A glass-cutting works stores jumbo float glass in leaning packs on both sides of an aisle. Its operators need any sheet brought to the cutting line without a crane or slings. They need a rail-travelling, double-sided tilting loader. It drives along the aisle, takes one sheet from a pack on either side, turns it flat and passes it to the cutting table at the aisle's end. Thin sheets cling together in the pack and must come off singly. The hall is indoors, up to 35 °C, with glass splinters on the floor, and the loader works through whole shifts. It may lay its own track on the floor.

The maker is a steel fabrication and machining shop. Its edge-breaking tumbler takes pieces up to 300 mm; longer ones are deburred by hand.

| Subject | Target or limit |
|---|---|
| Volume | 25 a year |
| Largest sheet | 6,000 x 3,300 x 19 mm, 940 kg |
| Smallest sheet | 1,600 mm high, 3 mm thick |
| Packs | lean 4 to 8°, on bearers 289 to 259 mm above the floor |
| Pack face at its foot | 2,100 to 3,000 mm from the aisle's centre |
| Rack sections | two a side, centres 6,300 mm apart |
| Clear aisle | 4,200 mm |
| Cutting table | takes sheets at 900 mm height |
| Travel speed | at least 0.85 m/s |
| Feed speed to the table | at least 50 m/min |
| Length of the vehicle | at most 7,500 mm |
| Mass with track and a 6 mm sheet | at most 7,500 kg |
| Supply | 400 V three-phase, 32 A; air at 6 bar |
| Power failure | sheet stays held for 3 minutes |
| Overrun at full speed, loaded | stopped without damage |
| Electrical cabinet | IP54 |

The designer's answer:

**1. Loads that the racks and the sheet set**

- The largest sheet weighs 6 x 3.3 x 0.019 x 2,500 = 940 kg.
- Three cases govern: the sheet held flat, the sheet upright at full reach, and the loaded vehicle running into its end stop.
- A pack's face recedes 900 mm as it empties, so the gripping frame must follow it outward.

**2. Two frames share one roller deck**

Each side gets its own tilting frame with five arms. Thirteen roller shafts carry the sheet, and the arms sink between them. The sides use alternate gaps. In shared gaps they would collide, as the hinges are 3,200 mm apart and each arm is about 3,120 mm long. A single frame for both sides would have to change hinges under load.

The gaps are 571.5 mm, and 393.7 mm at the ends. An end gap leaves 293.7 mm between 100 mm discs for 250 mm suction cups. Frames park at -2°, where the highest cup rim lies 12 mm under the rollers.

**3. Hinge height and rail gauge**

The hinge is 450 mm above the floor and the glass plane 450 mm from it, which gives 900 mm flat. Upright, with the cups lowered 50 mm along the arms, the sheet's edge comes to 289 mm at 4° of lean and 259 mm at 8°. A hinge at 700 mm with the same arm root would leave it near 556 mm.

The gauge is 3,100 mm. At full reach the sheet and its frames tip with about 28 kN m over the near rail. The other 4.1 t, a light estimate, hold with 62 kN m. At half that gauge, 42 kN m would tip against 31.

**4. Reach by sliding the hinge**

Moving the cups square to the glass would need a 900 mm stroke standing upright under a 900 mm deck. So the whole hinge slides 1,000 mm on two 120 x 80 x 10 beams. Combined bearings guide them in rolled mast profiles, and fixed rollers support them from below. I estimate 117 MPa in the beams at full reach.

One 63/45 cylinder pushes with 12.5 kN at 40 bar. About 2.1 t at 0.5 m/s² needs 1 kN. Racks and a 30 mm cross shaft keep the beams parallel. If one end fender meets a rack, the racks take at most 12.5 x 2.77 / 3.43 = 10.1 kN. On a 75 mm pinion radius that is 757 N m, or about 200 MPa at the shaft's pin hole, so the shaft is tempered 42CrMo4.

**5. Tilt**

With a sheet, flat is the worst angle: the moment is largest, and the lever shortest at 280 mm. The sheet needs 9.2 kN x 1.57 m = 14.5 kN m and the frames about 7, together 21.5. Two 80 mm cylinders at 140 bar give 39 kN m there, and 34.5 with the empty frame parked, where the lever is 246 mm. A hinge gearmotor would need a reducer and brake for the full 21.5 kN m in line with the arms.

A 140 x 8 torque tube joins the arms. Its journals turn in split spherical bearings, which forgive the weldments' misalignment. Only the far bearing is held sideways. Load-holding valves on the cylinders act as the brake.

**6. Grip and separation**

The worst sheet for grip isn't the largest. At 2,540 mm high it misses the third cup row and hangs on ten cups, with 710 N each. At -0.6 bar and a friction of 0.5, a 250 mm cup holds 1,470 N. Each side has 18 cups in zones, so that bare cups are shut off. The zone valves keep their setting without power.

Two 40/25 cylinders raise the cup frame 50 mm along the arms, which takes the sheet off its bearers. They pull with 21 kN; the sheet and cup frame that they raise weigh about 13 kN. On two arms a separator cup bends the top edge back 10 mm, and a nozzle blows air into the gap.

**7. Roller deck**

Each 25 mm stainless shaft runs in three bearings. Under the heaviest sheet it sags about 3 mm; with end bearings alone it would sag over 100 mm. Shaft pitches are whole chain pitches, so 104- and 76-link loops close without cranked links.

A 1.5 kW gearmotor at 191 rpm gives 60 m/min. Its 70 N m push with 1,400 N at the discs, or 1.5 m/s² for 940 kg before the rollers' own inertia.

**8. Travel and stopping**

A 3 kW gearmotor turns two 250 mm wheels at 75 rpm, or 0.98 m/s. Braking 6.6 t, a heavy estimate, in 1 m takes 3.2 kN; the drive peaks at 4.3 kN. The same mass carries 3.2 kJ into two buffers of 2.8 kJ each. A safe switch watches the braking ramp near each end.

**9. Power, cables and hoses**

- One pump gives 50 l/min to 70 bar and 25 l/min to 140 bar. The cooler sheds an estimated 2.4 kW at 0.12 kW/K, so the oil stays 20 K over the air.
- Mains, data and air arrive by an energy chain in a floor trough. A chain of 150 mm bend radius serves each slide, and hoses go on round the hinge.
- Bought: motors, pumps, cylinders, valves, bearings, roller and energy chains, mast profiles, buffers and controls.

**Making, at 25 a year**

- Frames: sawn hollow section and laser-cut plate, welded. Closed tubes get a vent.
- Hinge housings: milled from flat bar and screwed to the slide, so no weld distorts a seat.
- Tilt pin holes: drilled in line after welding.
- Wheels, axles, pins and journals: turned.
- Guards, cabinet, trays and tank: laser-cut and folded. Pieces over 300 mm have their edges broken by hand.
- Discs and cup lips: pressed rubber; the discs are vulcanised on turned hubs.

**Assembly and service**

1. Anchor the track and trough; fit the buffers.
2. Weld and paint the carriage with its deck; fit drive, axles and wheels.
3. Mount tank, pumps, valves and cabinet.
4. Run in the slides; shim the pinion shafts and fit the cylinders.
5. Lay in the roller shafts, level them with shims, close the chains and screw on the guards.
6. Lower each tilting frame into its saddles, cap it, then fit its cup frame and cylinders.
7. Lower the loader onto its rails; lay the travel chain; pipe and wire.

Wheels come off without a press, as their axles slide out by hand. The hinge bearings are split and have grease nipples.

**Check against the brief**

| Target | Verdict |
|---|---|
| 25 a year | met in method: no piece needs a casting or a stamping die; the shop's hours for each loader are to be worked out |
| 940 kg sheet | beams met by estimate for a single lift, 117 MPa where even S235 yields at 235; the arms' stress under this sheet must be worked out before release; beams and arms to be load-tested |
| 1,600 mm high, 3 mm thick | grip met, two cup rows need 1,555 mm; separation to be tested, and if two low sheets come off together, separators must be added further down the arms |
| Packs and bearers | edge height met; before release the buyer must agree to gaps in the bearers for two slide beams 3,430 mm apart, also with the loader 200 mm off centre; the tube across the beams' ends passes only 11 mm over the highest bearers before it sags, and the reach cylinder's rod eye behind it only 7; under the heaviest sheet the beams alone sag about 8 mm and the girders add to it, so before release the tube must be made flatter, at more stress when the reach stalls, and the eye set higher; the clearance of both at full reach is to be tested |
| Pack face 2,100 to 3,000 mm | met, 2,040 to 3,028 at the worst lean |
| Sections 6,300 mm apart | met for centred sheets, 6,460 of travel; those under 6 mm thick are gripped 200 mm off centre, opposite ways on the two sides, so sections that face each other would need 6,700; before release the rail lengths must grow from 4,500 to 4,650 mm, which gives 6,460 + 3 x 150 = 6,910 |
| Aisle 4,200 mm | met, 3,890 wide; up to 4,100 when set for the tallest sheets |
| Table height 900 mm | met, the rollers' tops stand at 900 |
| Travel 0.85 m/s | met, 0.98 |
| Feed 50 m/min | met, 60 |
| Length 7,500 mm | met, about 6,730 |
| Mass 7,500 kg | met by estimate, 5.8 to 6.5 t; to be weighed |
| 32 A | met, about 28 A with all motors at rated current |
| Air at 6 bar | met, the separators' cylinders give their rated pull of 700 N at 4 bar |
| Held for 3 minutes | to be tested: 36 l losing 0.2 bar, at 0.1 l/min for each of 18 cups, gives 4 |
| Overrun | buffers met; the arms see over 200 MPa by estimate, to be tested; before that, the peak at their webs' welds must be calculated against the steel's yield, and thicker webs or softer buffers chosen if it comes too near |
| IP54 | to be tested |
| 35 °C, splinters, whole shifts | oil met by estimate, 35 + 20 = 55 °C where common seals bear 80; scrapers, felts and chain lids keep splinters off; the cabinet's heat and the welds' fatigue life must be worked out before release, and for the latter the buyer must name the sheets per shift |

The model doesn't have the changes due before release yet: it still has the 4,500 mm rail lengths, the deeper tube and the lower rod eye.

Three weaknesses remain. The separators don't reach sheets under 3,000 mm high, which are peeled by tilting back half a degree and waiting for air to enter. Above 3,210 mm the nozzles must be drawn out and the slide parked further out. The hall's racks must suit the slide beams.

design.py (build123d, millimetres) builds the pieces and their assembly, and ends with product, the parts list, where each made piece names the folder of its shop programs. Part 1 of 6:

FILE: design.py
"""Rail-travelling, double-sided tilting loader for sheets of glass up to 6000 x 3300 x 19."""

import math
from collections import defaultdict
from contextlib import contextmanager

from build123d import *


EX, EY, EZ = Vector(1, 0, 0), Vector(0, 1, 0), Vector(0, 0, 1)
SIDES = {"left": Location(), "right": Rot(0, 0, 180)}  # the right mechanism is the left one turned half round

# Track. Bars are (width, height), hollow sections and channels (width, height, wall).
RAIL_X = 1550
RAIL_LENGTH, RAIL_LENGTHS, RAIL_END = 4500, 3, 3650
RAIL_START = RAIL_END - RAIL_LENGTHS * RAIL_LENGTH
SOLE, RAIL_HEAD = (150, 10), (40, 20)  # laid on the floor instead of grouted into it
RAIL_TOP = SOLE[1] + RAIL_HEAD[1]
BUFFER_D, BUFFER_H, BUFFER_NOSE, BUFFER_Z = 125, 190, (80, 45), 100  # the two buffers stop the loaded carriage from full speed
STOP_LENGTH, STOP_T, STOP_FACE, STOP_ANCHOR = 115, 25, 130, 180  # each stop is a rib behind a face plate, which backs the buffer's whole base
ANCHORS = [(k * 500, 55 * (-1) ** k) for k in range(-3, 4)] + [(s * (RAIL_LENGTH / 2 - STOP_ANCHOR), y) for s in (-1, 1) for y in (-55, 55)]  # for M16 anchors in the hall's floor
CAM, CAM_PAST, LIMIT_Y, LIMIT_GAP = (1200, 30, 40), 30, -2800, 10  # the carriage brakes in 1000; over a cam the safe controller holds it to its braking ramp, or cuts the drive
TARGET, FOIL_T = 200, 0.5  # the distance sensor's reflector
TROUGH, TROUGH_LENGTH, TROUGH_X, TROUGH_END, TROUGH_ANCHOR = (132, 90, 4), 2600, 1800, -2900, 1000
TROUGH_FOOT = (60, 50, 12)  # the M10 anchors stand outside the chain's bed
TROUGH_BOLTS, TROUGH_BOLT_Z, GLIDE_BAR, STRAP = (-1210, -340, 540, 735, 1210), 27, (16, 25), (80, 60, 5)
GLIDE_FIXED, GLIDE_FLOAT = TROUGH_BOLTS[1], 7  # one round hole places each glide bar; its other bolts have this room each way in slots, for its inserts' scatter and 15 K of warmth
SUPPLY, CLEAT_Z, CLEAT_Y, TOW_Y = [(17, 0), (9, -40), (14, 40)], 22, -115, -170  # mains, data and air: diameter and place in the chain and the cleat
FIXED_POINT = TROUGH_END - 1.5 * TROUGH_LENGTH + TROUGH_BOLTS[-1]
ROOF, ROOF_AT, ROOF_POST, ROOF_POST_AT = (300, 150, 6), (10, -22), (16, 142), (-22, -82)

# Carriage
HALF_LENGTH, BASE_TOP = 3180, 200
END_BEAM, END_BEAM_LENGTH = (80, 120, 5), 3420
END_BEAM_Z, INNER_END = BASE_TOP - END_BEAM[1] / 2, HALF_LENGTH - END_BEAM[0]
SCRAPER, SCRAPER_Z = (130, 155, 10), 112.5
SCRAPER_BOLTS = [(x, z) for x in (-50, 50) for z in (105, 170)]
GIRDER, STRINGER, STRINGER_X = (100, 150, 6), (60, 120, 4), 690
BEARER, TRAY_BEARER, CYLINDER_BEAM = 40, (60, 40, 5), (120, 120, 5)
WELD_BOSS_D, WELD_BOSS_LENGTH, BLIND_TAP, BLIND_DRILL = 20, 28, 16, 21  # a blind M10 thread for thin walls
INNER_SPAN = 2 * STRINGER_X - STRINGER[0]
OUTER_SPAN = RAIL_X - GIRDER[0] / 2 - STRINGER_X - STRINGER[0] / 2
OUTER_MIDDLE = -STRINGER_X - (STRINGER[0] + OUTER_SPAN) / 2
DUCT, DUCT_FROM, DUCT_TO, OUTLET_D, OUTLET_XS = (60, 60, 2), -1240, 1670, 50, (-1170, 900, 1000)
TRAY, TRAY_LENGTH, TRAY_Y = (300, 40, 2), 1340, 1490
CAP_T, WELD_PLAY = 4, 0.25
END_ROOM = STOP_LENGTH + STOP_T + BUFFER_H + SCRAPER[2] + HALF_LENGTH

# Energy chains: inner width, bend radius and lower run; the corners of the upper run are (along, up) from the floor of the fixed end
LINK_H, LINK_PITCH, LINK_WALL, LINK_SEAM, LINK_END, LINK_LAP = 35, 46, 4, 5, 20, 30
TRAVEL_CHAIN, REACH_CHAIN = (100, 100, 1250), (125, 150, 120)  # the stiffest hose to a slide, DN12, bends to 130
RAMP, RAMP_R, GLIDE_Z, TOW_X = 400, 900, 1.5 * LINK_H + 0.3, END_BEAM[0] / 2 - HALF_LENGTH + TOW_Y - FIXED_POINT

# Travel drive
WHEEL_D, WHEEL_W, WHEEL_Y, WHEEL_ROOM, FLANGE_D, TREAD_W = 250, 70, 2170, 160, 270, 44
AXLE_Z = RAIL_TOP + WHEEL_D / 2
AXLE_D, AXLE_SEAT, AXLE_OUT, AXLE_IN = 50, 55, 120, 175
AXLE_FIT, COLLAR_D, COLLAR_W, AXLE_SPACER_W, COLLAR_BORE = 0.02, 62, 27, 33, AXLE_D + 0.2  # the keyed axle slides in by hand; its collar and a spacer hold the wheel against the inner bearing
AXLE_SHIM = 5.5  # as welded the bearings stand 133 to 140 apart; shim rings are chosen to leave 0.5 at the outer one, and the grub screws are locked last
WHEEL_PLATE_T, WHEEL_BOLT_PITCH = 15, 111
CROSS_SHAFT_HALF, SHAFT_WAY, SHAFT_WAY_Z = RAIL_X - AXLE_IN - 3, 60, AXLE_Z - BASE_TOP + STRINGER[1] / 2
TORQUE_PLATE_T, GEARBOX_W, GEARBOX_BOLTS = 10, 180, [(-80, 105), (80, 105)]
GEARBOX_X = -INNER_SPAN / 2 + TORQUE_PLATE_T
WHEEL_KEY = (16, 10, 56, 6)  # DIN 6885 A: width, height, length, depth in the axle
KEYWAY_TOP = AXLE_SEAT / 2 - WHEEL_KEY[3] + WHEEL_KEY[1] + 0.3

# Bearing inserts: outside of the inner ring, its bore, its two ends, and the height and thread of its grub screw
INSERTS = {"Wheel": (62.5, 50, 3, 54.6, 45.6, 10), "Shaft": (34, 25, -6, 19.5, 14, 6), "Pinion": (40, 30, -15.9, 22.2, 17.2, 6)}

# Roller deck
ROLLER_TOP, DISC_D, DISC_W, DISC_PITCH, DISCS = 900, 100, 22, 320, 10
HUB_D, HUB_FROM, HUB_TO, HUB_SCREW = 38, -15, 25, 18  # each tyre is vulcanised on a hub, whose set screw holds ten times the 1 N m that it drives with
SHAFT_D, DECK_HALF, SHAFT_Z = 25, 1650, ROLLER_TOP - DISC_D / 2
CHAIN_PITCH, CHAIN_ROLLER, CHAIN_PLATE, TEETH = 12.7, 8.51, 11.8, 14  # ISO 606 08B-1
LONG_GAP, SHORT_GAP, MOTOR_DROP = [pitches * CHAIN_PITCH for pitches in (45, 31, 18)]  # the loops close without slack on 104, 76 and 50 links
SHAFT_YS = sorted([k * LONG_GAP for k in range(-4, 5)] + [s * (4 * LONG_GAP + k * SHORT_GAP) for s in (-1, 1) for k in (1, 2)])
BEARING_XS, BLOCK_H, BLOCK_BOLTS, BLOCK_FOOT, BLOCK_PAD, BLOCK_PAD_T, PAD_T = (-1600, 0, 1600), 32, 90, 10, (120, 30), 20, 8
BLOCK_SHIM = 5  # each shim is chosen from 1 to 10 on the finished deck, to bring all shafts level within 0.2
DECK_TUBE, DECK_CAP_T = (30, 60, 3), 6
DECK_TOP = SHAFT_Z - BLOCK_H - BLOCK_SHIM - BLOCK_PAD_T
DECK_Z, DECK_UNDER = DECK_TOP - DECK_TUBE[1] / 2, DECK_TOP - DECK_TUBE[1]
STUB_LENGTH = HALF_LENGTH - SHAFT_YS[-1] - DECK_TUBE[0] / 2
TIE_BEAM, UPPER_Z, UPPER_LENGTH, LOWER_Z, LOWER_FROM, LOWER_TO = (60, 120, 5), 635, 3200, 375, -720, 1740
TIE_BEAM_Y = SHAFT_YS[0] + (DECK_TUBE[0] + TIE_BEAM[0]) / 2
CORNER_X, CORNER_LENGTH = 1440, DECK_UNDER - UPPER_Z + TIE_BEAM[1] / 2
SPROCKET_R, SPROCKET_HUB, SPROCKET_PIN, CROSS_PIN = CHAIN_PITCH / 2 / math.sin(math.pi / TEETH), 40, 14, 8
CHAIN_X, MOTOR_CHAIN_X = 1644, 1565  # shims under the motor and the play in the bearings' holes set the short chains, ratcheting shoes the long ones
LINK_X, SHOE_BOLT, SHOE_H = DECK_HALF - DECK_TUBE[0] / 2, 40, SHAFT_Z - SPROCKET_R - CHAIN_PLATE / 2 - DECK_TOP  # a link tube under each chain takes its pull, 4 kN at most, at 60 MPa
SHOE_YS, SHOE_BARREL = (80 - LONG_GAP / 2, LONG_GAP / 2 - 80), 16  # near each sprocket a shoe rises up to 35: the two take up 14.6, or 1.1 % of wear
ROLLER_PINS = [SPROCKET_PIN - CHAIN_X, MOTOR_CHAIN_X - SPROCKET_PIN, CHAIN_X - SPROCKET_PIN]
MOTOR_PLATE_X, OUTPUT_X, MOTOR_FEET = 1425, 1504, [(x, y) for x in (-60, 60) for y in (-55, 55)]
MOTOR_HEIGHT = DECK_UNDER - PAD_T - SHAFT_Z + MOTOR_DROP
GUARD_T, GUARD_W, GUARD_TOP, GUARD_OVERLAP = 1.5, 28, SHAFT_Z + 39, 40
GUARD_LIP = 15  # top and felt end this far past the shaft, inside the discs' outline, so the discs lift a thin sheet's drooping corner over them
FELT = (25, 3)
EDGE_ROLLER, EDGE_BRACKET_T, EDGE_STUD_OUT = (-1655, -2745, 826), 20, 8  # in the end gap that has no arm, it lifts a thin sheet's drooping corner over the guard

# Reach slides
REACH = 1000
CHANNEL, CHANNEL_FLANGE, CHANNEL_LENGTH, CHANNEL_BACK = (135.4, 53, 12.7), 23, 3100, 113  # the rolled mast profile Standard 3, 89.4 inside, for combined bearings of 88.4
SLIDE_BEAM, SLIDE_Z, SLIDE_FROM, SLIDE_TO = (80, 120, 10), 290, -1710, 1090  # with its strip and rack it bears 117 MPa at full reach under the heaviest sheet
SLIDE_TOP, SLIDE_UNDER = SLIDE_Z + SLIDE_BEAM[1] / 2, SLIDE_Z - SLIDE_BEAM[1] / 2
STRIP, STRIP_FROM, STRIP_TO = (100, 10), -1560, 600  # its two seams are laid from outside, and fill the beam's round corners over the support rollers' tracks
TRACK_ROLLER_D, TRACK_ROLLER_W, TRACK_ROLLER_H, TRACK_ROLLER_XS = 88.4, 30, 44, (-480, 1000)
ROLLER_FLANGE, ROLLER_PILOT, ROLLER_BOLTS = (160, 60, 12), 25, [(x, z) for x in (-64, 64) for z in (-14, 14)]  # the pilot bears the load; the bolts keep the thrust roller square to its track
ROLLER_SHIM = 4  # shims set the far beam's thrust rollers to its channels; the near beam has none, and floats
TRACK_ROLLER_Z = BASE_TOP + CHANNEL_FLANGE + TRACK_ROLLER_D / 2
# A pack stands on bearers 289 to 259 high, as it leans 4 to 8 degrees. The flat tie and all that it carries pass over them, and the two beams between them.
SLIDE_TIE, SLIDE_TIE_FROM, SLIDE_TIE_TO = (150, 50, 8), -2250, 2700  # 120 MPa when the reach stalls
REACH_Z, TIE_UNDER, TIE_X, TIE_BACK = SLIDE_TOP - SLIDE_TIE[1] / 2, SLIDE_TOP - SLIDE_TIE[1], SLIDE_FROM + SLIDE_TIE[0] / 2, SLIDE_FROM + SLIDE_TIE[0]
MODULE, PINION_TEETH, BACKLASH, RACK, RACK_H, RACK_TEETH, PINION_X = 3, 50, 0.4, 25, 15, 180, -1200  # the rack is long enough for both its ends to lie where the beam bears under 50 MPa
RACK_SPARE = 7  # teeth outboard of the pinion
RACK_PITCH, PINION_R, PINION_LENGTH, PINION_PIN = MODULE * math.pi, MODULE * PINION_TEETH / 2, 45, 35
PINION_Z = SLIDE_UNDER - STRIP[1] - RACK_H + MODULE - PINION_R
SYNC_D, SYNC_PAD_T, SYNC_BOLTS, SYNC_FOOT, LOCK_WASHER_T = 30, 20, 121, 17, 3.4
SYNC_PIN = 10  # the tempered shaft and its spring pins bear the reach's stall against one feeler
SYNC_PAD, SYNC_SHIM_T = (170, 50), 4  # each shim is chosen to give the backlash; a third bearing keeps the shaft's sag to 0.2
SYNC_SEAT = BASE_TOP - SYNC_PAD_T - SYNC_SHIM_T
SUPPORT_X, SUPPORT_D, SUPPORT_TREAD, SUPPORT_GAP, SUPPORT_BUSH = -1420, 120, 25, 92, (39, 30)  # rollers under each beam, either side of its rack, keep the hinge and the mesh at their height
SUPPORT_Z, SUPPORT_W = SLIDE_UNDER - STRIP[1] - SUPPORT_D / 2, SUPPORT_GAP / 2 - 0.75
FEELER_YS, FEELER_AT, FEELER_D = (-2185, 2635), (-145, 385), 150  # with the frame down these wheels fend off a rack; their place is measured from the tie's outer face
FEELER_FROM, FEELER_TO, FEELER_TOP = -210, -35, 490

# Tilting frames: u runs along the arms from the hinge, w from the hinge toward the glass.
HINGE_X, HINGE_Z = -1600, 450
PARKED, UPRIGHT = -2, 100
TILT = {"left": 48, "right": PARKED}
ARM_YS = [(SHAFT_YS[k] + SHAFT_YS[k + 1]) / 2 for k in (2, 4, 6, 8, 10)]
SLIDE_YS = (ARM_YS[0] + 150, ARM_YS[3] + 150)
REACH_Y = sum(SLIDE_YS) / 2
TORQUE_D, TORQUE_WALL, TORQUE_FROM, TORQUE_TO, TORQUE_PLUG_T = 140, 8, -2100, 2580, 8
TORQUE_PLAY, TORQUE_SPIGOT = 1, (123, 12)  # EN 10305 tube is true to 0.7
JOURNAL_D, JOURNAL_HALF, BALL_D, HOUSING_BORE, HOUSING_W = 90, 65, 115, 130, 50  # turned journals run in spherical plain bearings ISO 12240-1 E 90, which find their own line
HOUSING_HALF, HOUSING_BOLT, HOUSING_HOLE, CAP_EAR, CAP_HUMP, CAP_TOP, CAP_FILLET = 110, 88, 17.5, 52, 64, 100, 11  # no weld comes near the seat: two screws hold cap and saddle on the beam
SHOULDER, SHOULDER_BORE = 2.5, 122  # the far housing holds its bearing between two shoulders; the near bearing finds its place in a plain seat
DOWEL_X, DOWEL_Y, DOWEL_IN = 100, 15, 12  # a flat frame's 43 kN push along the split; two dowels, in holes reamed through the closed pair, take the cap's share
PILOT_D, PILOT_X, PILOT_IN, NUT_BAR = 25, 52, 25, (50, 25)  # a pilot, shut in between two blind holes, passes that push to the beam, in whose mouth a bar has the screws' threads
COUPLING_D, COUPLING_LENGTH, COUPLING_IN, PLUG_BORE = 25, 32, 10, 9.97  # the encoder's coupling grips a dowel that is pressed into the plug
ENCODER_Y = TORQUE_FROM - 47
BOSS_R, LUG_T, FORK_GAP, EYE_W, LUG_REACH, TILT_PAD_T = 88, 15, 60, 58, 45, 10
RING_PLAY = 0.3  # end room of a hinge bearing's ring between its shoulders
SEAT_W, NECK_W = HOUSING_W + RING_PLAY, FORK_GAP + RING_PLAY
BIG_PIN, SMALL_PIN, GUIDE_PIN, PIN_PLAY = 35, 25, 20, 0.25
CIRCLIPS = {35: (33, 1.5, 1.6), 25: (23.9, 1.2, 1.3), 20: (19, 1.2, 1.3)}  # DIN 471: groove diameter, thickness of the ring, groove width
PIN_FIT, PIN_HEAD, PIN_TAIL = 0.04, 6, 6
PIN_SHIM = 4  # a welded fork comes out 2.2 under to 3.6 over its width; shim rings under the circlip are chosen to leave 0.5
PIN_FLAT, KEEPER = 18, (40, 10, 6)  # a keeper beside the flat on its head stops a big pin from turning in its lugs
TILT_EYE, TILT_FOOT = (690, 190), 2100
TILT_CLOSED = 1412  # set at the rods' threaded eyes: the cushioned cylinders are the frame's lower stop, just under its parked place and short of the nozzles meeting the other cup tie
TILT_CYLINDER, REACH_CYLINDER, LIFT_CYLINDER = (80, 45, 1100, TILT_CLOSED), (63, 45, REACH, 1230), (40, 25, 50, 260)  # bore, rod, stroke, closed length
LIFT, REACH_FOOT = LIFT_CYLINDER[2], TIE_BACK + LUG_REACH + REACH_CYLINDER[3]
CHEEK_T, CHEEK_GAP = 6, 133  # each beam has 6.5 a side; washers, chosen to leave 0.5, pass the cup frame's side load to all five arms
CHEEK_KNEE, CHEEK_TIP = (620, 110), (2230, 200)
STRUT, STRUT_LENGTH, SPACER_D, SPACER_AT = (20, 40, 2), 1420, 20, (1080, 152)
WEB_LENGTH, WEB_HEEL, WEB_SLOPE = 1000, 15, 4.5  # a web joins each arm's cheeks to the torque tube: the five arms give 0.25 mm a kN along the rails, and bear 200 MPa at the buffers' 12.5 kN
WEB_WINDOWS = [(120, 50, 180, 0), (190, 50, 700, 0)]  # for the stems of the rest roller and the first cup
SOCKET, SOCKET_AT, CHEEK_SCREWS = (55, 25, 12), (530, 122), [(430, 265), (460, 295), (610, 222), (870, 222)]  # the sockets take the pins of the lifting gear
GUIDE_US, GUIDE_D, GUIDE_LENGTH, GUIDE_GRIP = (560, 2150), 30, 21, 81.3  # the pins' holes are drilled through the slots, with the two frames nested
GUIDE_FLANGE, GUIDE_WASHER_T, GUIDE_PIN_HALF = 42, 6, 86

# Lines to the slides
CHAIN_Y, CHAIN_FROM, CHAIN_TO = ARM_YS[3] - 180, -560, -120
SHELF, SHELF_X, UNION_AT = (850, 170, 10), -775, (-390, CHAIN_Y - 50)
TABLE, TABLE_X, DISTRIBUTOR, DISTRIBUTOR_AT = (570, 160, 10), 115, (280, 110), (240, CHAIN_Y - 22)
TABLE_TOP, CARRIER_X = BASE_TOP + SHELF[2] + 2 * REACH_CHAIN[1], TABLE_X + TABLE[0] / 2 - LUG_T
SLIDE_TRAY, SLIDE_TRAY_Y, SLIDE_TRAY_Z = (126, 40, 2), CHAIN_Y + 138, TIE_UNDER + 13  # its end meets the flat of the tie
TIE_CLAMP_X, TIE_CLAMP_YS, BEAM_CLAMP_XS, CLAMP_PLATE_T = SLIDE_FROM + 50, range(-1400, 1300, 650), (-1030, 50), 2

# Cup frames
BEAM, BEAM_SLOT, BEAM_W, BEAM_ROOT, LONG_TIP, SHORT_TIP = (40, 120, 3), 40, 260, -60, 3116, 2996
SHORT_ROOT = -25  # the separators' lines turn into their beams inside the sheet's lower edge, so they clear a rack's bearers
BEAM_HALF, BEAM_TOP, BEAM_UNDER = BEAM[0] + BEAM_SLOT / 2, BEAM_W + BEAM[1] / 2, BEAM_W - BEAM[1] / 2
BEAM_VENT, BEAM_VENT_US = 25, (2538, 2570, 2602)
CUP_TIE = (100, 60, 5)
CUP_TIE_W, CUP_TIE_FACE = BEAM_UNDER - CUP_TIE[1] / 2, BEAM_ROOT + CUP_TIE[0]
CUP_TIE_FROM, CUP_TIE_TO = ARM_YS[0] - BEAM_HALF - 10, ARM_YS[-1] + BEAM_HALF + 10
LIFT_FOOT = CUP_TIE_FACE + LUG_REACH + LIFT_CYLINDER[3]
PIN_WAY = 40  # the lift cylinder's pin goes in through the cheek
ISLAND_Y, INLET_Y = 1100, 1300
PACK_SENSORS = [(1, 400), (2, 1100), (3, 400)]  # arm and u: the three give a pack's distance, lean and skew
ZONE_PORTS = [(-28, 0), (28, -10), (28, 10)]  # an arm's two lower cups are one zone, and each cup above is another, so every cup that a sheet covers holds it
GLASS, GLASS_U, GLASS_W = (3210, 6000, 6), -80, ROLLER_TOP - HINGE_Z  # sheets under 6 thick are taken 200 toward the last arm, so that neither end overhangs by much over 800
LIP_STROKE = 10  # the lips seal on glass that is 2.9 degrees askew; vacuum then draws it down to GLASS_W
RIM_W = GLASS_W + LIP_STROKE  # the lips are drawn as moulded, with the sheet on their rims
CUP_US, CUP_D, CUP_PLATE_D, CUP_RUBBER = (750, 1350, 2340, 2970), 250, 200, 8  # the smallest sheet, 1600 high, covers two rows
CUP_PLATE_H, STEM_D, STEM_BORE, STEM_BODY, STEM_THREAD, SPIGOT = 26, 20, 8, 234, 20, 16
HOLDER_D, HOLDER_FLANGE, HOLDER_LENGTH, HOLDER_THREAD, RING_H = 76, 8, 138, 36, 14
SPRING_WIRE, SPRING_D, SPRING_COILS, SPRING_SET = 5, 34, 8, 3  # 33 N/mm: the heaviest sheet takes 15 of their 33 of travel
SPRING_LENGTH = GLASS_W - CUP_RUBBER - CUP_PLATE_H - BEAM_TOP - HOLDER_FLANGE
ELBOW_DROP, ELBOW_REACH = 8, 26
REST_U, REST_ROLLER_H, REST_STUD, REST_TRAVEL = 200, 68, 40, 30  # a sprung roller near each arm's root carries the sheet's lower edge past the guards
REST_BLOCK, REST_BUSH, REST_SEAT, REST_THREAD = (72, 40, 60), (23, 25), (60, 6), 26
REST_WIRE, REST_COILS, REST_SPRING, REST_SET = 5.5, 16, BEAM[1] + REST_TRAVEL, 36  # 25 N/mm: it bears the heaviest sheet's 430 N on its stop, gives way to a pack from 900 N, and has 1100 N when the reach stalls
REST_W, REST_STEM = GLASS_W - 2 - REST_ROLLER_H, REST_BLOCK[2] + REST_SPRING
SEPARATOR_U, SEPARATOR_D, SEPARATOR_PLATE, SEPARATOR_STROKE = 2830, 180, (150, 14), 50
PEEL, STOP_COLLAR, BUSH_FLANGE = 10, (40, 15), 1.5  # a collar stops the cup this far behind the glass plane, where 3, 4 and 6 mm float bear 18, 15 and 13 MPa
SEPARATOR_TRAVEL = LIP_STROKE + PEEL
SEPARATOR_BOLT, STANDOFF, AIR_BOLTS, AIR_BODY, AIR_ROD_OUT, PORT_R = 45, 20, 46.5, 95, 8, 50  # ISO 21287 cylinder, bore 50
AIR_FACE = BEAM_UNDER - STANDOFF - PAD_T
SEPARATOR_STEM = RIM_W - CUP_RUBBER - SEPARATOR_PLATE[1] - AIR_FACE - AIR_ROD_OUT - SEPARATOR_STROKE
# The nozzle stays 7 behind the glass plane, and the separator draws the sheet's edge through its jet. For sheets over 3210 the tube slides up to 120 out of its hose, and the slide parks that much out.
# Sheets under 3000 high don't reach the separators: the frame peels them by tilting back half a degree, and waits for the air to come in before it lifts.
NOZZLE_D, NOZZLE_FROM, NOZZLE_RUN, NOZZLE_BEND, NOZZLE_R, NOZZLE_RISE = 8, 2745, 300, 60, 30, 176
HOSE_D, HOSE_BORE, HOSE_FROM, CLIP_U = 12, 7.5, 2710, 2730  # the hose is stretched over the tube, and the pipe clamps squeeze it there
NOZZLE_Y, NOZZLE_W, CLAMP_US, CLAMP_RAIL = 88, 225, (2885, 2980), (20, 10, 2)

# Cabinet and the other fittings of the near end
FRONT = -HALF_LENGTH
CABINET_X, CABINET_Z, CABINET_W, CABINET_H, CABINET_D, SHEET_T, DOOR_D = -70, 427.5, 1500, 465, 265, 2, 20
UPRIGHT_BAR, UPRIGHT_FROM, UPRIGHT_TO = (80, 15), 100, 650
CABINET_BOLTS = [(x, z) for x in (-665, 665) for z in (-185, 185)]
HINGE_ZS, KNUCKLE, KNUCKLE_D = (-150, 150), 30, 10
DOOR_W, VENT, VENT_CUT, LOCKS = CABINET_W / 2 - 2, 162, 125, [(75, -185), (75, 185)]
DOOR_GAP, SEAL, SEAL_INSET = 1, (15, 25), 5  # each door's foam seal is squeezed to 18 on the lips, a jamb and the mullion, for IP54
LIP, MULLION, MULLION_BOLT = 20, (-28, 102, 20), 35  # the mullion is screwed in after the panel
PANEL, PANEL_Z, PANEL_GAP, PANEL_SPACER_D = (1280, 300, 5), 45, 22, 20
PANEL_BOLTS = [(x, z) for x in (-620, 620) for z in (-130, 130)]
INVERTER_XS, INVERTER_HALF, INVERTER_BOLT, EARTH_STUD, DOOR_STUD = (-540, -420), 102, 115, (560, -230), (640, -170)
DIN_X, DIN_ZS, DIN_LENGTH, DIN_BOLTS = 130, (70, -80), 900, (-435, 0, 435)  # EN 60715 rail 35 x 7.5
RAIL_DEVICES = {"Breakers": (216, 90, 76, 12), "Contactor": (45, 86, 98, 1), "Power supply": (64, 124, 120, 1), "Safety relay": (24, 100, 115, 1), "Controller": (320, 110, 80, 6),
                "Circuit protector": (42, 100, 115, 1), "Valve amplifier": (92, 100, 115, 5), "Terminal row": (720, 60, 50, 36)}  # width, height, depth and modules
BACK_GLANDS = [(x, -140) for x in range(-520, 500, 130)]
SIDE_GLANDS, SIDE_SWITCHES = [(50, -90), (100, -90), (50, 75), (70, 180)], [(215, 190), (135, 190)]  # from the back wall and the middle height; the switches stand 617 over the floor, to EN 60204-1
STOP_BOX, STOP_BOX_X = 72, 1530  # one at each corner of the far end
RESISTOR_X, RESISTOR_Y, RESISTOR_BOLT = 437, 110, 185
TANK_FROM, TANK_TO, TANK_Y, TANK_D, TANK_H, TANK_T, TANK_END_T, TANK_LID_T = -1240, -780, -2845, 490, 355, 4, 8, 5
TANK_X, TANK_FOOT, TANK_FOOT_YS, TANK_BOLT = (TANK_FROM + TANK_TO) / 2, (50, 8), (-2960, -2740), 255
TANK_Z = BASE_TOP + TANK_FOOT[1]
PUMP_AT, PUMP_BOLTS, TANK_PORT_X, TANK_PORT_Z, UNION_D = (-125, 117), 130, 60, 320, 28
RETURN_X, RETURN_BOWL, RETURN_FLANGE, RETURN_BOLTS, RETURN_INLET = 100, 64, (100, 100, 6), 80, (65, 0, 35)  # the oil enters the filter's head, and leaves by its tube under the oil level
GASKET_T, GASKET_SET = 2, 1.6  # free and squeezed
HATCH_Y, HATCH_D, HATCH_HOLE, DRAIN_Z = 140, 195, 145, 18  # the pipes in the tank are made up through the hatch
HATCH_BOLTS = [(85 * math.cos(k * math.pi / 4), 85 * math.sin(k * math.pi / 4)) for k in range(8)]
MACHINE_YS, MACHINE_X, MACHINE_BOLT = (-2950, -2810), 200, 230  # bearers of the vacuum pump and its reservoir
MACHINE_Y, VESSEL_D, VESSEL_LENGTH, VESSEL_Z = sum(MACHINE_YS) / 2, 240, 410, 135
MANIFOLD_X, MANIFOLD_Z, MANIFOLD_HALF, MANIFOLD_BOLT, VALVE_XS = -1127, 135, 147.5, 72, (-108, -36, 36, 108)
VALVE_BOLTS = [(x, z) for x in (-15.5, 15.5) for z in (-20.25, 20.25)]  # ISO 4401 size 03
AIR_PANEL_T, UNIT_BOLT = 10, 25
AIR_VALVES, REGULATOR_AT, FILTER_AT = [(-1305, z) for z in (455, 512, 569, 626)], (-1285, 378), (-1320, 220)
JUNCTION_X, VACUUM_SWITCH_X, LASER_X, EDGE_SENSOR_X = -1055, -1275, -1000, 60
PORT_XS, PORT_ROWS, PORT_NUT = [126 - 42 * k for k in range(7)], [(58, 32), (20, 62)], 27  # two rows of elbows under the manifold: how far out from the beam, and the pipes' height
CARTRIDGES = {"Unloading valve": (20, 22, 75), "Pressure transducer": (14, -24, 55)}  # in the manifold's end: thread, height from its middle, length
COOLER_X, COOLER_BOLT, COOLER_FACE = -300, 195, -95  # the oil takes up 2.4 kW on average, and stays 20 K over the air
UPPER_BOLTS, LOWER_BOLTS, POST_SCREWS = [(1055, -10), (1230, -10), (1390, -10)], [(1650, 30), (1695, 30)], (20, 60)

# Turned pieces: (diameter, height) corners of the outside, from the lower face to the upper.
WHEEL_PROFILE = [(WHEEL_D - 6, -WHEEL_W / 2), (WHEEL_D, 3 - WHEEL_W / 2), (WHEEL_D, WHEEL_W / 2 - 3), (WHEEL_D - 6, WHEEL_W / 2)]
FLANGED_PROFILE = [(d + FLANGE_D - WHEEL_D, z) for d, z in WHEEL_PROFILE]
TREAD = (WHEEL_D, -TREAD_W / 2, TREAD_W)  # a groove is (diameter, lower edge, width)
AXLE_PROFILE = [(AXLE_D - 2, -AXLE_IN), (AXLE_D, 1 - AXLE_IN), (AXLE_D, 1 - WHEEL_W / 2), (AXLE_SEAT - AXLE_FIT, 6 - WHEEL_W / 2), (AXLE_SEAT - AXLE_FIT, WHEEL_W / 2), (COLLAR_D, WHEEL_W / 2),
                (COLLAR_D, WHEEL_W / 2 + COLLAR_W), (AXLE_D, WHEEL_W / 2 + COLLAR_W), (AXLE_D, AXLE_OUT - 1), (AXLE_D - 2, AXLE_OUT)]
JOURNAL_END = [(TORQUE_D, JOURNAL_HALF - 4), (TORQUE_D - 8, JOURNAL_HALF), (TORQUE_SPIGOT[0], JOURNAL_HALF), (TORQUE_SPIGOT[0], JOURNAL_HALF + TORQUE_SPIGOT[1] - 1), (TORQUE_SPIGOT[0] - 2, JOURNAL_HALF + TORQUE_SPIGOT[1])]
JOURNAL_PROFILE, JOURNAL_NECK, JOURNAL_VENT = [(d, -z) for d, z in JOURNAL_END[::-1]] + JOURNAL_END, (JOURNAL_D, -NECK_W / 2, NECK_W), 25
PLUG_PROFILE = [(TORQUE_SPIGOT[0] - 2, -TORQUE_SPIGOT[1]), (TORQUE_SPIGOT[0], 1 - TORQUE_SPIGOT[1]), (TORQUE_SPIGOT[0], 0), (TORQUE_D - TORQUE_WALL, 0), (TORQUE_D - TORQUE_WALL, TORQUE_PLUG_T)]
PINION_PROFILE = [(2 * (PINION_R + MODULE), 0), (2 * (PINION_R + MODULE), RACK), (50, RACK), (50, PINION_LENGTH - 1), (48, PINION_LENGTH)]
HUB_PROFILE = [(HUB_D - 1, HUB_FROM), (HUB_D, HUB_FROM + 0.5), (HUB_D, HUB_TO - 0.5), (HUB_D - 1, HUB_TO)]
SUPPORT_PROFILE = [(SUPPORT_D - 1, 0), (SUPPORT_D, 0.5), (SUPPORT_D, SUPPORT_TREAD), (60, SUPPORT_TREAD), (60, SUPPORT_W - 1), (58, SUPPORT_W)]
GUIDE_PIN_PROFILE = [(GUIDE_PIN - 2, -GUIDE_PIN_HALF), (GUIDE_PIN - 0.08, 1 - GUIDE_PIN_HALF), (GUIDE_PIN - 0.08, GUIDE_PIN_HALF - 1), (GUIDE_PIN - 2, GUIDE_PIN_HALF)]
GUIDE_PROFILE = [(GUIDE_D - 1, 0), (GUIDE_D, 0.5), (GUIDE_D, GUIDE_LENGTH - 3), (GUIDE_FLANGE, GUIDE_LENGTH - 3), (GUIDE_FLANGE, GUIDE_LENGTH - 0.5), (GUIDE_FLANGE - 1, GUIDE_LENGTH)]
CUP_PLATE_PROFILE = [(42, -CUP_PLATE_H), (44, 1 - CUP_PLATE_H), (44, -16), (CUP_PLATE_D, -10), (CUP_PLATE_D, 0)]
STEM_PROFILE = [(11, -STEM_THREAD - SPIGOT), (12, 1 - STEM_THREAD - SPIGOT), (12, -STEM_THREAD), (16, 2 - STEM_THREAD), (16, 0), (STEM_D - 0.08, 0), (STEM_D - 0.08, STEM_BODY),
                (16, STEM_BODY), (16, STEM_BODY + STEM_THREAD - 1.5), (13, STEM_BODY + STEM_THREAD)]
STEM_RELIEFS = [(13, -3, 3), (13, STEM_BODY, 3)]
REST_STEM_PROFILE = [(13, -REST_THREAD), (16, 1.5 - REST_THREAD), (16, 0), (STEM_D - 0.08, 0), (STEM_D - 0.08, REST_STEM - 0.5), (STEM_D - 1, REST_STEM)]
REST_RELIEF = (13, -6, 3)
HOLDER_PROFILE = [(HOLDER_THREAD - 2.4, -HOLDER_LENGTH), (HOLDER_THREAD, 1.2 - HOLDER_LENGTH), (HOLDER_THREAD, -114), (BEAM_SLOT - 1, -112.5), (BEAM_SLOT - 1, 0), (HOLDER_D, 0),
                  (HOLDER_D, HOLDER_FLANGE - 1), (HOLDER_D - 2, HOLDER_FLANGE)]
HOLDER_RELIEF = (33.6, -117, 3)
RING_PROFILE = [(HOLDER_D - 2, 0), (HOLDER_D, 1), (HOLDER_D, RING_H - 1), (HOLDER_D - 2, RING_H)]
SEPARATOR_STEM_PROFILE = [(8, -14), (10, -13), (10, 0), (STEM_D - 2, 0), (STEM_D - 0.08, 1), (STEM_D - 0.08, SEPARATOR_STEM - 0.5), (STEM_D - 1, SEPARATOR_STEM)]
WELD_BOSS_PROFILE = [(WELD_BOSS_D, -WELD_BOSS_LENGTH), (WELD_BOSS_D, -3), (WELD_BOSS_D - 6, 0)]  # the weld fills the chamfer and is dressed flush
SEPARATOR_RELIEF, SEPARATOR_TAP = (7.8, -3, 3), 15
SEPARATOR_PROFILE = [(SEPARATOR_PLATE[0] - 2, -SEPARATOR_PLATE[1]), (SEPARATOR_PLATE[0], 1 - SEPARATOR_PLATE[1]), (SEPARATOR_PLATE[0], 0)]
MUSHROOM = [(30, 0), (30, 11), (20, 11), (20, 20), (40, 20), (40, 33), (28, 39)]
CUP_LIP, SEPARATOR_LIP = (CUP_D, CUP_PLATE_D, 16, LIP_STROKE), (SEPARATOR_D, SEPARATOR_PLATE[0], 18, 0)  # rim, plate, bore and stroke


def pin_grip(gap=FORK_GAP):
    return gap + 2 * LUG_T + PIN_SHIM + 0.5


def pin_profile(d, gap=FORK_GAP):
    """A pin for a fork of that gap hangs from its head, which bears on z = 0."""
    tip = -pin_grip(gap) - PIN_TAIL
    return [(d - 3, tip), (d - PIN_FIT, tip + 1.5), (d - PIN_FIT, 0), (d + 8, 0), (d + 8, PIN_HEAD - 1), (d + 6, PIN_HEAD)]


def circlip_groove(d, shoulder, way):
    """The groove whose inner wall lies at that height and which widens that way along the pin."""
    groove, _, width = CIRCLIPS[d]
    return groove, min(shoulder, shoulder + way * width), width


def square(pitch):
    return [(x * pitch / 2, y * pitch / 2) for x in (-1, 1) for y in (-1, 1)]


# ---------------------------------------------------------------- features and stock


def block(x0, x1, y0, y1, z0, z1, mode=Mode.ADD):
    with Locations(((x0 + x1) / 2, (y0 + y1) / 2, (z0 + z1) / 2)):
        Box(abs(x1 - x0), abs(y1 - y0), abs(z1 - z0), mode=mode)


def boss(d, at, way, length, mode=Mode.ADD):
    with Locations(Plane(at, z_dir=way)):
        Cylinder(d / 2, length, align=(Align.CENTER, Align.CENTER, Align.MIN), mode=mode)


def hole(d, at, way, depth):
    boss(d, at, way, depth, Mode.SUBTRACT)


def corner_radius(wall):
    return wall * (1.5 if wall >= 8 else 2)


def box_tube(size, start, end, holes=()):
    """A hollow section along x; holes are (diameter, mouth, direction, depth)."""
    w, h, wall = size
    with BuildPart() as tube:
        with BuildSketch(Plane.YZ.offset(start)):
            RectangleRounded(w, h, corner_radius(wall))
            RectangleRounded(w - 2 * wall, h - 2 * wall, corner_radius(wall) - wall, mode=Mode.SUBTRACT)
        extrude(amount=end - start)
        for each in holes:
            hole(*each)
    return tube.part


def channel(size, length, holes=()):
    """A channel along x with its back on z = 0; holes in the back are (diameter, x, y)."""
    w, h, wall = size
    with BuildPart() as section:
        block(-length / 2, length / 2, -w / 2, w / 2, 0, h)
        block(-length / 2, length / 2, wall - w / 2, w / 2 - wall, wall, h, Mode.SUBTRACT)
        for d, x, y in holes:
            hole(d, (x, y, 0), EZ, wall)
    return section.part


def flat(length, width, t, holes=(), radius=0):
    """A rectangle of plate or flat bar on z = 0; holes are (diameter, x, y)."""
    with BuildPart() as sheet:
        with BuildSketch():
            RectangleRounded(length, width, radius) if radius else Rectangle(length, width)
            for d, x, y in holes:
                with Locations((x, y)):
                    Circle(d / 2, mode=Mode.SUBTRACT)
        extrude(amount=t)
    return sheet.part


def plate(corners, t, holes=(), lobes=(), slots=()):
    """A shaped plate on z = 0, its corners anticlockwise; holes and round lobes are (diameter, x, y), slots (length, width, x, y)."""
    with BuildPart() as sheet:
        with BuildSketch():
            Polygon(*corners, align=None)
            for circles, mode in ((lobes, Mode.ADD), (holes, Mode.SUBTRACT)):
                for d, x, y in circles:
                    with Locations((x, y)):
                        Circle(d / 2, mode=mode)
            for length, width, x, y in slots:
                with Locations((x, y)):
                    SlotOverall(length, width, mode=Mode.SUBTRACT)
        extrude(amount=t)
    return sheet.part


def folded(outside, t, start, end, holes=()):
    """Sheet folded square along x. outside: the (y, z) corners of its outer skin, anticlockwise; the inner radius is one thickness."""
    points = [Vector(p) for p in outside]
    inward = [EZ.cross(b - a).normalized() * t for a, b in zip(points, points[1:])]
    inside = [p + a + b for p, a, b in zip(points, [Vector(), *inward], [*inward, Vector()])]
    with BuildPart() as sheet:
        with BuildSketch(Plane.YZ.offset(start)) as section:
            Polygon(*points, *inside[::-1], align=None)
            for corners, radius in ((points, 2 * t), (inside, t)):
                fillet([v for v in section.vertices() if any((Vector(v) - p).length < 0.01 for p in corners[1:-1])], radius)
        extrude(amount=end - start)
        for each in holes:
            hole(*each)
    return sheet.part


def turned(profile, bore=0, grooves=(), holes=()):
    """A round piece about z; grooves are (diameter, lower edge, width)."""
    largest = max(d for d, _ in profile)
    with BuildPart() as piece:
        with BuildSketch(Plane.XZ):
            Polygon((bore / 2, profile[0][1]), *[(d / 2, z) for d, z in profile], (bore / 2, profile[-1][1]), align=None)
            for d, z, width in grooves:
                with Locations((d / 2, z)):
                    Rectangle(largest, width, align=(Align.MIN, Align.MIN), mode=Mode.SUBTRACT)
        revolve(axis=Axis.Z)
        for each in holes:
            hole(*each)
    return piece.part


def sleeve(d, bore, length):
    return turned([(d, 0), (d, length)], bore)


def pinned_shaft(d, half, places, pin_d=CROSS_PIN):
    """Bright bar along x, drilled through along z for cross pins."""
    with BuildPart() as shaft:
        boss(d, (-half, 0, 0), EX, 2 * half)
        for x in places:
            hole(pin_d, (x, 0, -d / 2), EZ, d)
    return shaft.part


def bearing_ring(kind):
    d, bore, low, high, z, grub = INSERTS[kind]
    return turned([(d, low), (d, high)], bore, holes=[(grub, (0, 0, z), -EX, d)])


def finned_motor(d, at, way, length):
    """Housing, cooling fins and fan cowl of an induction motor."""
    boss(d - 24, at, way, length)
    with Locations(Plane(Vector(at) + way * 0.36 * length, z_dir=way)):
        with PolarLocations(d / 2 - 8, 20):
            Box(16, 4, 0.6 * length)
    boss(d, Vector(at) + way * 0.7 * length, way, 0.3 * length)


# ---------------------------------------------------------------- track


def make_rail_sole():
    return flat(RAIL_LENGTH, *SOLE, [(18, x, y) for x, y in ANCHORS])


def make_rail_head():
    return flat(RAIL_LENGTH, *RAIL_HEAD)


def make_end_stop():
    return plate([(0, 0), (STOP_LENGTH, 0), (STOP_LENGTH, 30), (60, 145), (0, 145)], STOP_T)


def make_stop_face():
    half = STOP_FACE / 2
    return plate([(-half, -BUFFER_Z), (half, -BUFFER_Z), (half, half), (-half, half)], STOP_T, [(12, 0, 0)])


def make_buffer():
    return turned([(12, -24), (12, 0), (BUFFER_D, 0), (BUFFER_D, BUFFER_H - BUFFER_NOSE[1]), (BUFFER_NOSE[0], BUFFER_H)])


def make_limit_cam():  # stitch-welded to the edge of a sole
    return flat(*CAM)


def make_target_plate():
    half, root = TARGET / 2, RAIL_X - STOP_T / 2 + LASER_X
    return plate([(-half, -half), (root, -half), (root, -20), (half, -20), (half, half), (-half, half)], PAD_T)


def make_reflector():
    return flat(TARGET, TARGET, FOIL_T)


def trough(bolt):
    w, h, t = TROUGH
    return folded([(-w / 2, h), (-w / 2, 0), (w / 2, 0), (w / 2, h)], t, -TROUGH_LENGTH / 2, TROUGH_LENGTH / 2, [(9, (bolt, -w / 2, TROUGH_BOLT_Z), EY, w)])


def make_trough():
    with BuildPart() as piece:
        add(trough(GLIDE_FIXED))
        with BuildSketch(Plane.XZ):
            with Locations(*[(x, TROUGH_BOLT_Z) for x in TROUGH_BOLTS if x != GLIDE_FIXED]):
                SlotCenterToCenter(2 * GLIDE_FLOAT, 9)
        extrude(amount=TROUGH[0] / 2, both=True, mode=Mode.SUBTRACT)
    return piece.part


def make_return_trough():
    return trough(TROUGH_BOLTS[-1])


def make_trough_strap():
    return flat(*STRAP)


def make_trough_foot():
    return flat(*TROUGH_FOOT, [(11, 8, 0)])


def make_glide_bar():  # ahead of the fixed end it carries the chain's upper run
    (w, h), top = GLIDE_BAR, TROUGH[2] + LINK_H - TROUGH_BOLT_Z
    with BuildPart() as bar:
        block(-TROUGH_LENGTH / 2, TROUGH_LENGTH / 2, -w / 2, w / 2, top - h, top)
        for x in TROUGH_BOLTS:
            hole(8, (x, -w / 2, 0), EY, w)
    return bar.part


def lower_run(size, free, held_by_its_sides=False):
    """The links of an energy chain that lie still, from its fixed end toward -x."""
    width, _, run = size
    inner, outer = width / 2, width / 2 + 2 * LINK_WALL
    with BuildPart() as chain:
        block(-run, LINK_END, -outer, outer, 0, LINK_H)
        if held_by_its_sides:
            wall = TROUGH[0] / 2 - TROUGH[2]
            block(-LINK_END, LINK_END, -wall, wall, 2 * LINK_WALL, LINK_H)
            hole(8, (0, -wall, TROUGH_BOLT_Z - TROUGH[2]), EY, 2 * wall)
        block(-run, LINK_END, -inner, inner, LINK_WALL, LINK_H - LINK_WALL, Mode.SUBTRACT)
        block(-run, free - run, -inner - LINK_WALL - 0.1, inner + LINK_WALL + 0.1, 0, LINK_H, Mode.SUBTRACT)
        with Locations(*[(-x, 0, LINK_H / 2) for x in range(LINK_PITCH, run - free, LINK_PITCH)]):
            Box(LINK_SEAM, width, LINK_H, mode=Mode.SUBTRACT)
        end_bracket(0, 0, width)
    return chain.part


def end_bracket(x, z, width):
    """The last link is open above, and has two screw holes in its floor."""
    block(x - LINK_END, x + LINK_END, -width / 2, width / 2, z + LINK_WALL, z + LINK_H, Mode.SUBTRACT)
    for y in (-UNIT_BOLT, UNIT_BOLT):
        hole(5.5, (x, y, z), EZ, LINK_WALL)


def upper_run(size, corners):
    width, radius, run = size
    low, high = LINK_H / 2, LINK_H / 2 + 2 * radius
    with BuildPart() as chain:
        with BuildLine(Plane.XZ) as middle:
            Line((LINK_LAP - run, low), (-run, low))
            ThreePointArc((-run, low), (-run - radius, low + radius), (-run, high))
            FilletPolyline((-run, high), *corners, radius=RAMP_R) if corners[1:] else Line((-run, high), *corners)
        path = middle.wire()
        with BuildSketch(Plane((LINK_LAP - run, 0, low), x_dir=EY, z_dir=-EX)):
            Rectangle(width + 2 * LINK_WALL, LINK_H)
            Rectangle(width, LINK_H - 2 * LINK_WALL, mode=Mode.SUBTRACT)
        sweep(path=path)
        joints = [k * LINK_PITCH / path.length for k in range(1, int(path.length / LINK_PITCH))]
        with Locations(*[Plane(path @ t, x_dir=EY, z_dir=path % t) for t in joints]):
            Box(width, LINK_H + 2, LINK_SEAM, mode=Mode.SUBTRACT)
        end_bracket(corners[-1][0] - LINK_END, corners[-1][1] - low, width)
    return chain.part


def travel_corners():
    """The upper run sinks from the bend onto the lower run and the glide bars, and rises to the towing arm."""
    _, radius, run = TRAVEL_CHAIN
    tow_z = BASE_TOP + PAD_T + LINK_H / 2 - TROUGH[2]
    return [(RAMP / 2 - run, LINK_H / 2 + 2 * radius), (1.5 * RAMP - run, GLIDE_Z), (TOW_X - 1.7 * RAMP, GLIDE_Z), (TOW_X - 0.7 * RAMP, tow_z), (TOW_X + LINK_END, tow_z)]


def make_travel_chain_end():
    return lower_run(TRAVEL_CHAIN, RAIL_END - END_ROOM + 2 * LINK_LAP, True)

def make_travel_chain():
    return upper_run(TRAVEL_CHAIN, travel_corners())


# ---------------------------------------------------------------- carriage


def make_side_girder():
    return box_tube(GIRDER, WHEEL_ROOM - WHEEL_Y, WHEEL_Y - WHEEL_ROOM)


def make_girder_stub():
    return box_tube(GIRDER, 0, INNER_END - WHEEL_Y - WHEEL_ROOM)


def make_wheel_plate():
    outline = [(-245, -85), (245, -85), (245, 25), (150, 25), (95, 80), (-95, 80), (-150, 25), (-245, 25)]
    return plate(outline, WHEEL_PLATE_T, [(70, 0, 0), *[(14, x, y) for x, y in square(WHEEL_BOLT_PITCH)]])


def boss_spots(front):
    """Where an end beam's outer wall has a boss, as (x, height above the floor): for the scrapers, and at the front for the manifold."""
    return [(rail + x, z) for rail in (-RAIL_X, RAIL_X) for x, z in SCRAPER_BOLTS] + [(MANIFOLD_X + x, MANIFOLD_Z) for x in (-MANIFOLD_BOLT, MANIFOLD_BOLT) if front]


def end_beam(front, tapped=()):
    w, h, wall = END_BEAM
    holes = [(d, (x, -w / 2, z - END_BEAM_Z), EY, wall) for d, x, z in (*tapped, *[(WELD_BOSS_D + WELD_PLAY, *spot) for spot in boss_spots(front)])]
    return box_tube(END_BEAM, -END_BEAM_LENGTH / 2, END_BEAM_LENGTH / 2, [*holes, (8, (0, 0, -h / 2), EZ, wall)])


def make_front_beam():
    return end_beam(True)


def make_rear_beam():
    return end_beam(False, [(5, LASER_X + x, END_BEAM_Z) for x in (-UNIT_BOLT, UNIT_BOLT)])


def blind_m10(x):
    """A tapped hole down from z = 0, with its drilled run-out."""
    hole(10, (x, 0, 0), -EZ, BLIND_TAP)
    hole(8.5, (x, 0, 0), -EZ, BLIND_DRILL)


def make_weld_boss():
    with BuildPart() as piece:
        add(turned(WELD_BOSS_PROFILE))
        blind_m10(0)
    return piece.part


def make_end_beam_cap():
    return flat(*END_BEAM[:2], CAP_T, radius=corner_radius(END_BEAM[2]))


def make_scraper():
    return flat(*SCRAPER, [(11, x, z - SCRAPER_Z) for x, z in SCRAPER_BOLTS], 4)


def make_stringer():  # the cross shaft passes through it
    return box_tube(STRINGER, 0, INNER_END, [(SHAFT_WAY, (WHEEL_Y, -STRINGER[0] / 2, SHAFT_WAY_Z), EY, STRINGER[0])])


def make_guide_channel():
    w, h, web = CHANNEL
    with BuildPart() as profile:
        with BuildSketch(Plane.YZ) as section:
            Rectangle(w, h, align=(Align.CENTER, Align.MIN))
            with Locations((0, web)):
                Rectangle(w - 2 * CHANNEL_FLANGE, h, align=(Align.CENTER, Align.MIN), mode=Mode.SUBTRACT)
            fillet(section.vertices().group_by(Axis.Y)[1], 4)
        extrude(amount=CHANNEL_LENGTH / 2, both=True)
    return profile.part


def make_cylinder_beam():
    return box_tube(CYLINDER_BEAM, -INNER_SPAN / 2, INNER_SPAN / 2, [(8, (0, 0, -CYLINDER_BEAM[1] / 2), EZ, CYLINDER_BEAM[2])])


def bearer(length, places):
    """Square bar along x, with its top on z = 0."""
    with BuildPart() as bar:
        block(-length / 2, length / 2, -BEARER / 2, BEARER / 2, -BEARER, 0)
        for x in places:
            blind_m10(x)
    return bar.part


def make_machine_bearer():
    return bearer(INNER_SPAN, (MACHINE_X - MACHINE_BOLT, MACHINE_X + MACHINE_BOLT, COOLER_X - COOLER_BOLT, COOLER_X + COOLER_BOLT))


def make_tray_bearer():
    return box_tube(TRAY_BEARER, -INNER_SPAN / 2, INNER_SPAN / 2, [(8, (0, 0, -TRAY_BEARER[1] / 2), EZ, TRAY_BEARER[2])])


def make_tank_bearer():
    return bearer(OUTER_SPAN, (TANK_X - OUTER_MIDDLE - TANK_BOLT, TANK_X - OUTER_MIDDLE + TANK_BOLT))


def cylinder_foot(heel, height, pin, play=0):
    """A lug that stands on y = -height, with its pin at the origin and its heel away from the cylinder."""
    toe = -1.1 * pin
    return plate([(toe, -height), (heel, -height), (heel, 15 - height), (0.7 * pin, 0.9 * pin), (toe, 0)], LUG_T, [(pin + play, 0, 0)], [(2.4 * pin, 0, 0)])


def make_reach_foot():
    return cylinder_foot(140, REACH_Z - BASE_TOP, SMALL_PIN, PIN_PLAY)


def make_sync_pad():
    return flat(*SYNC_PAD, SYNC_PAD_T, [(14, x, 0) for x in (-SYNC_BOLTS / 2, SYNC_BOLTS / 2)])


def make_sync_shim():
    return flat(*SYNC_PAD, SYNC_SHIM_T, [(16, x, 0) for x in (-SYNC_BOLTS / 2, SYNC_BOLTS / 2)])


def make_sync_bearer():
    return box_tube(TRAY_BEARER, -RAIL_X, STRINGER[0] / 2 - STRINGER_X)


def make_chain_shelf():
    return flat(*SHELF, [(5, x - SHELF_X, y - CHAIN_Y + s * UNIT_BOLT) for x, y in ((CHAIN_FROM, CHAIN_Y), UNION_AT) for s in (-1, 1)], 5)


def make_cable_duct():
    return box_tube(DUCT, DUCT_FROM, DUCT_TO, [(OUTLET_D, (x, 0, DUCT[1] / 2), -EZ, DUCT[2]) for x in OUTLET_XS])


def make_cable_tray():
    w, h, t = TRAY
    drains = [(12, (k * TRAY_LENGTH / 3, s * (w / 2 - 20), 0), EZ, t) for k in (-1, 0, 1) for s in (-1, 1)]
    return folded([(-w / 2, h), (-w / 2, 0), (w / 2, 0), (w / 2, h)], t, -TRAY_LENGTH / 2, TRAY_LENGTH / 2, drains)


def make_towing_arm():
    return plate([(-120, -60), (-60, TOW_Y - 90), (70, TOW_Y - 90), (70, 30), (-120, 30)], PAD_T, [(5, x, y) for x in (-UNIT_BOLT, UNIT_BOLT) for y in (CLEAT_Y, TOW_Y)])


def make_roof_post():
    return sleeve(ROOF_POST[0], 0, ROOF_POST[1])


def make_towing_roof():
    """It keeps falling glass off the lines between the chain and the duct."""
    return flat(*ROOF, radius=10)


def make_cable_cleat():
    with BuildPart() as cleat:
        add(screwed_unit(104, 30))
        for d, x in SUPPLY:
            hole(d, (x, -15, CLEAT_Z), EY, 30)
    return cleat.part


def make_cabinet_upright():
    middle = (UPRIGHT_FROM + UPRIGHT_TO) / 2
    return flat(UPRIGHT_TO - UPRIGHT_FROM, *UPRIGHT_BAR, [(10, CABINET_Z + z - middle, 0) for _, z in CABINET_BOLTS[:2]])


def make_valve_panel():
    outline = [(-1365, 100), (-1285, 100), (-1285, 270), (-1245, 310), (-1245, 660), (-1365, 660)]
    holes = [(5, x + dx - FILTER_AT[0], z) for x, z in (*AIR_VALVES, REGULATOR_AT, FILTER_AT) for dx in (-UNIT_BOLT, UNIT_BOLT)]
    return plate([(x - FILTER_AT[0], z) for x, z in outline], AIR_PANEL_T, holes)


# ---------------------------------------------------------------- travel drive


def wheel(profile, grooves=()):
    with BuildPart() as piece:
        add(turned(profile, AXLE_SEAT, grooves))
        block(0, KEYWAY_TOP, -WHEEL_KEY[0] / 2, WHEEL_KEY[0] / 2, -WHEEL_W / 2, WHEEL_W / 2, Mode.SUBTRACT)
    return piece.part


def make_plain_wheel():
    return wheel(WHEEL_PROFILE)


def make_flanged_wheel():
    return wheel(FLANGED_PROFILE, [TREAD])


def make_stub_axle():
    with BuildPart() as axle:
        add(turned(AXLE_PROFILE))
        with BuildSketch(Plane.YZ.offset(AXLE_SEAT / 2 - WHEEL_KEY[3])):
            SlotOverall(WHEEL_KEY[2], WHEEL_KEY[0], rotation=90)
        extrude(amount=WHEEL_KEY[1], mode=Mode.SUBTRACT)
    return axle.part


def make_axle_spacer():
    return sleeve(COLLAR_D, COLLAR_BORE, AXLE_SPACER_W)


def make_axle_shim():
    return sleeve(COLLAR_D, COLLAR_BORE, AXLE_SHIM)


def make_torque_plate():
    return plate([(-110, -55), (110, -55), (110, 130), (-110, 130)], TORQUE_PLATE_T, [(64, 0, 0), *[(13.5, x, y) for x, y in GEARBOX_BOLTS]])


def make_cross_shaft():
    return pinned_shaft(AXLE_D, CROSS_SHAFT_HALF, [])


def make_wheel_bearing_housing():
    with BuildPart() as housing:
        add(flat(143, 143, 18, [(16, x, y) for x, y in square(WHEEL_BOLT_PITCH)], 16))
        add(turned([(111, 18), (103, 40)]))
        hole(62.6, (0, 0, 0), EZ, 40)
    return housing.part


def make_wheel_bearing_ring():
    return bearing_ring("Wheel")


def make_clamp_coupling():
    with BuildPart() as coupling:
        add(turned([(86, -50), (90, -48), (90, 48), (86, 50)], AXLE_D))
        block(0, 45, -1, 1, -50, 50, Mode.SUBTRACT)
        for z in (-36, -14, 14, 36):  # its four clamp screws
            hole(14, (34, 14, z), EY, 30)
    return coupling.part


def make_travel_gearmotor():
    """Its mounting face is z = 0, the hollow shaft runs along z and the motor along -x."""
    with BuildPart() as case:
        with BuildSketch():
            with Locations((0, 15)):
                RectangleRounded(250, 250, 30)
        extrude(amount=GEARBOX_W)
        finned_motor(190, (-125, 15, 105), -EX, 440)
        block(-330, -210, 95, 160, 50, 160)  # terminal box
        hole(70.2, (0, 0, 0), EZ, GEARBOX_W)
        for x, y in GEARBOX_BOLTS:
            hole(12, (x, y, 0), EZ, 25)
    return case.part


def make_travel_output():
    """The hollow shaft, with the shrink disc that clamps it on the cross shaft."""
    return turned([(70, 2), (70, GEARBOX_W + 8), (115, GEARBOX_W + 8), (115, GEARBOX_W + 40)], AXLE_D)


def make_wheel_key():
    with BuildPart() as key:
        with BuildSketch():
            SlotOverall(WHEEL_KEY[2], WHEEL_KEY[0])
        extrude(amount=WHEEL_KEY[1])
    return key.part


# ---------------------------------------------------------------- roller deck


def deck_tube(length):
    """Closed by welding at both ends, so it has a vent."""
    return box_tube(DECK_TUBE, 0, length, [(5, (40, 0, -DECK_TUBE[1] / 2), EZ, DECK_TUBE[2])])


def make_deck_post():
    return deck_tube(DECK_UNDER - BASE_TOP)


def make_corner_post():
    return box_tube(DECK_TUBE, 0, CORNER_LENGTH, [(6, (x, -DECK_TUBE[0] / 2, 0), EY, DECK_TUBE[2]) for x in POST_SCREWS])


def make_pedestal():
    return deck_tube(LOWER_Z - TIE_BEAM[1] / 2 - BASE_TOP)


def make_cross_tube():
    return box_tube(DECK_TUBE, -DECK_HALF, DECK_HALF)


def make_link_tube():
    return deck_tube(SHORT_GAP - DECK_TUBE[0])


def make_long_link_tube():
    length, shoe = LONG_GAP - DECK_TUBE[0], ((5, -SHOE_BOLT), (SHOE_BARREL + 0.5, 0), (5, SHOE_BOLT))
    return box_tube(DECK_TUBE, -length / 2, length / 2, [(d, (y + x, 0, DECK_TUBE[1] / 2), -EZ, DECK_TUBE[2]) for y in SHOE_YS for d, x in shoe])


def make_chain_shoe():
    with BuildPart() as shoe:
        add(flat(2 * SHOE_BOLT + 20, 18, 3, [(5.5, x, 0) for x in (-SHOE_BOLT, SHOE_BOLT)]))
        boss(SHOE_BARREL, (0, 0, 0), -EZ, 55)  # plunger, spring and ratchet
        with BuildSketch(Plane.XZ.offset(LINK_X - CHAIN_X)):
            with BuildLine():
                Polyline((-30, 16), (-30, 1), (30, 1), (30, 16))
                ThreePointArc((30, 16), (0, SHOE_H), (-30, 16))
            make_face()
        extrude(amount=7.5, both=True)
    return shoe.part
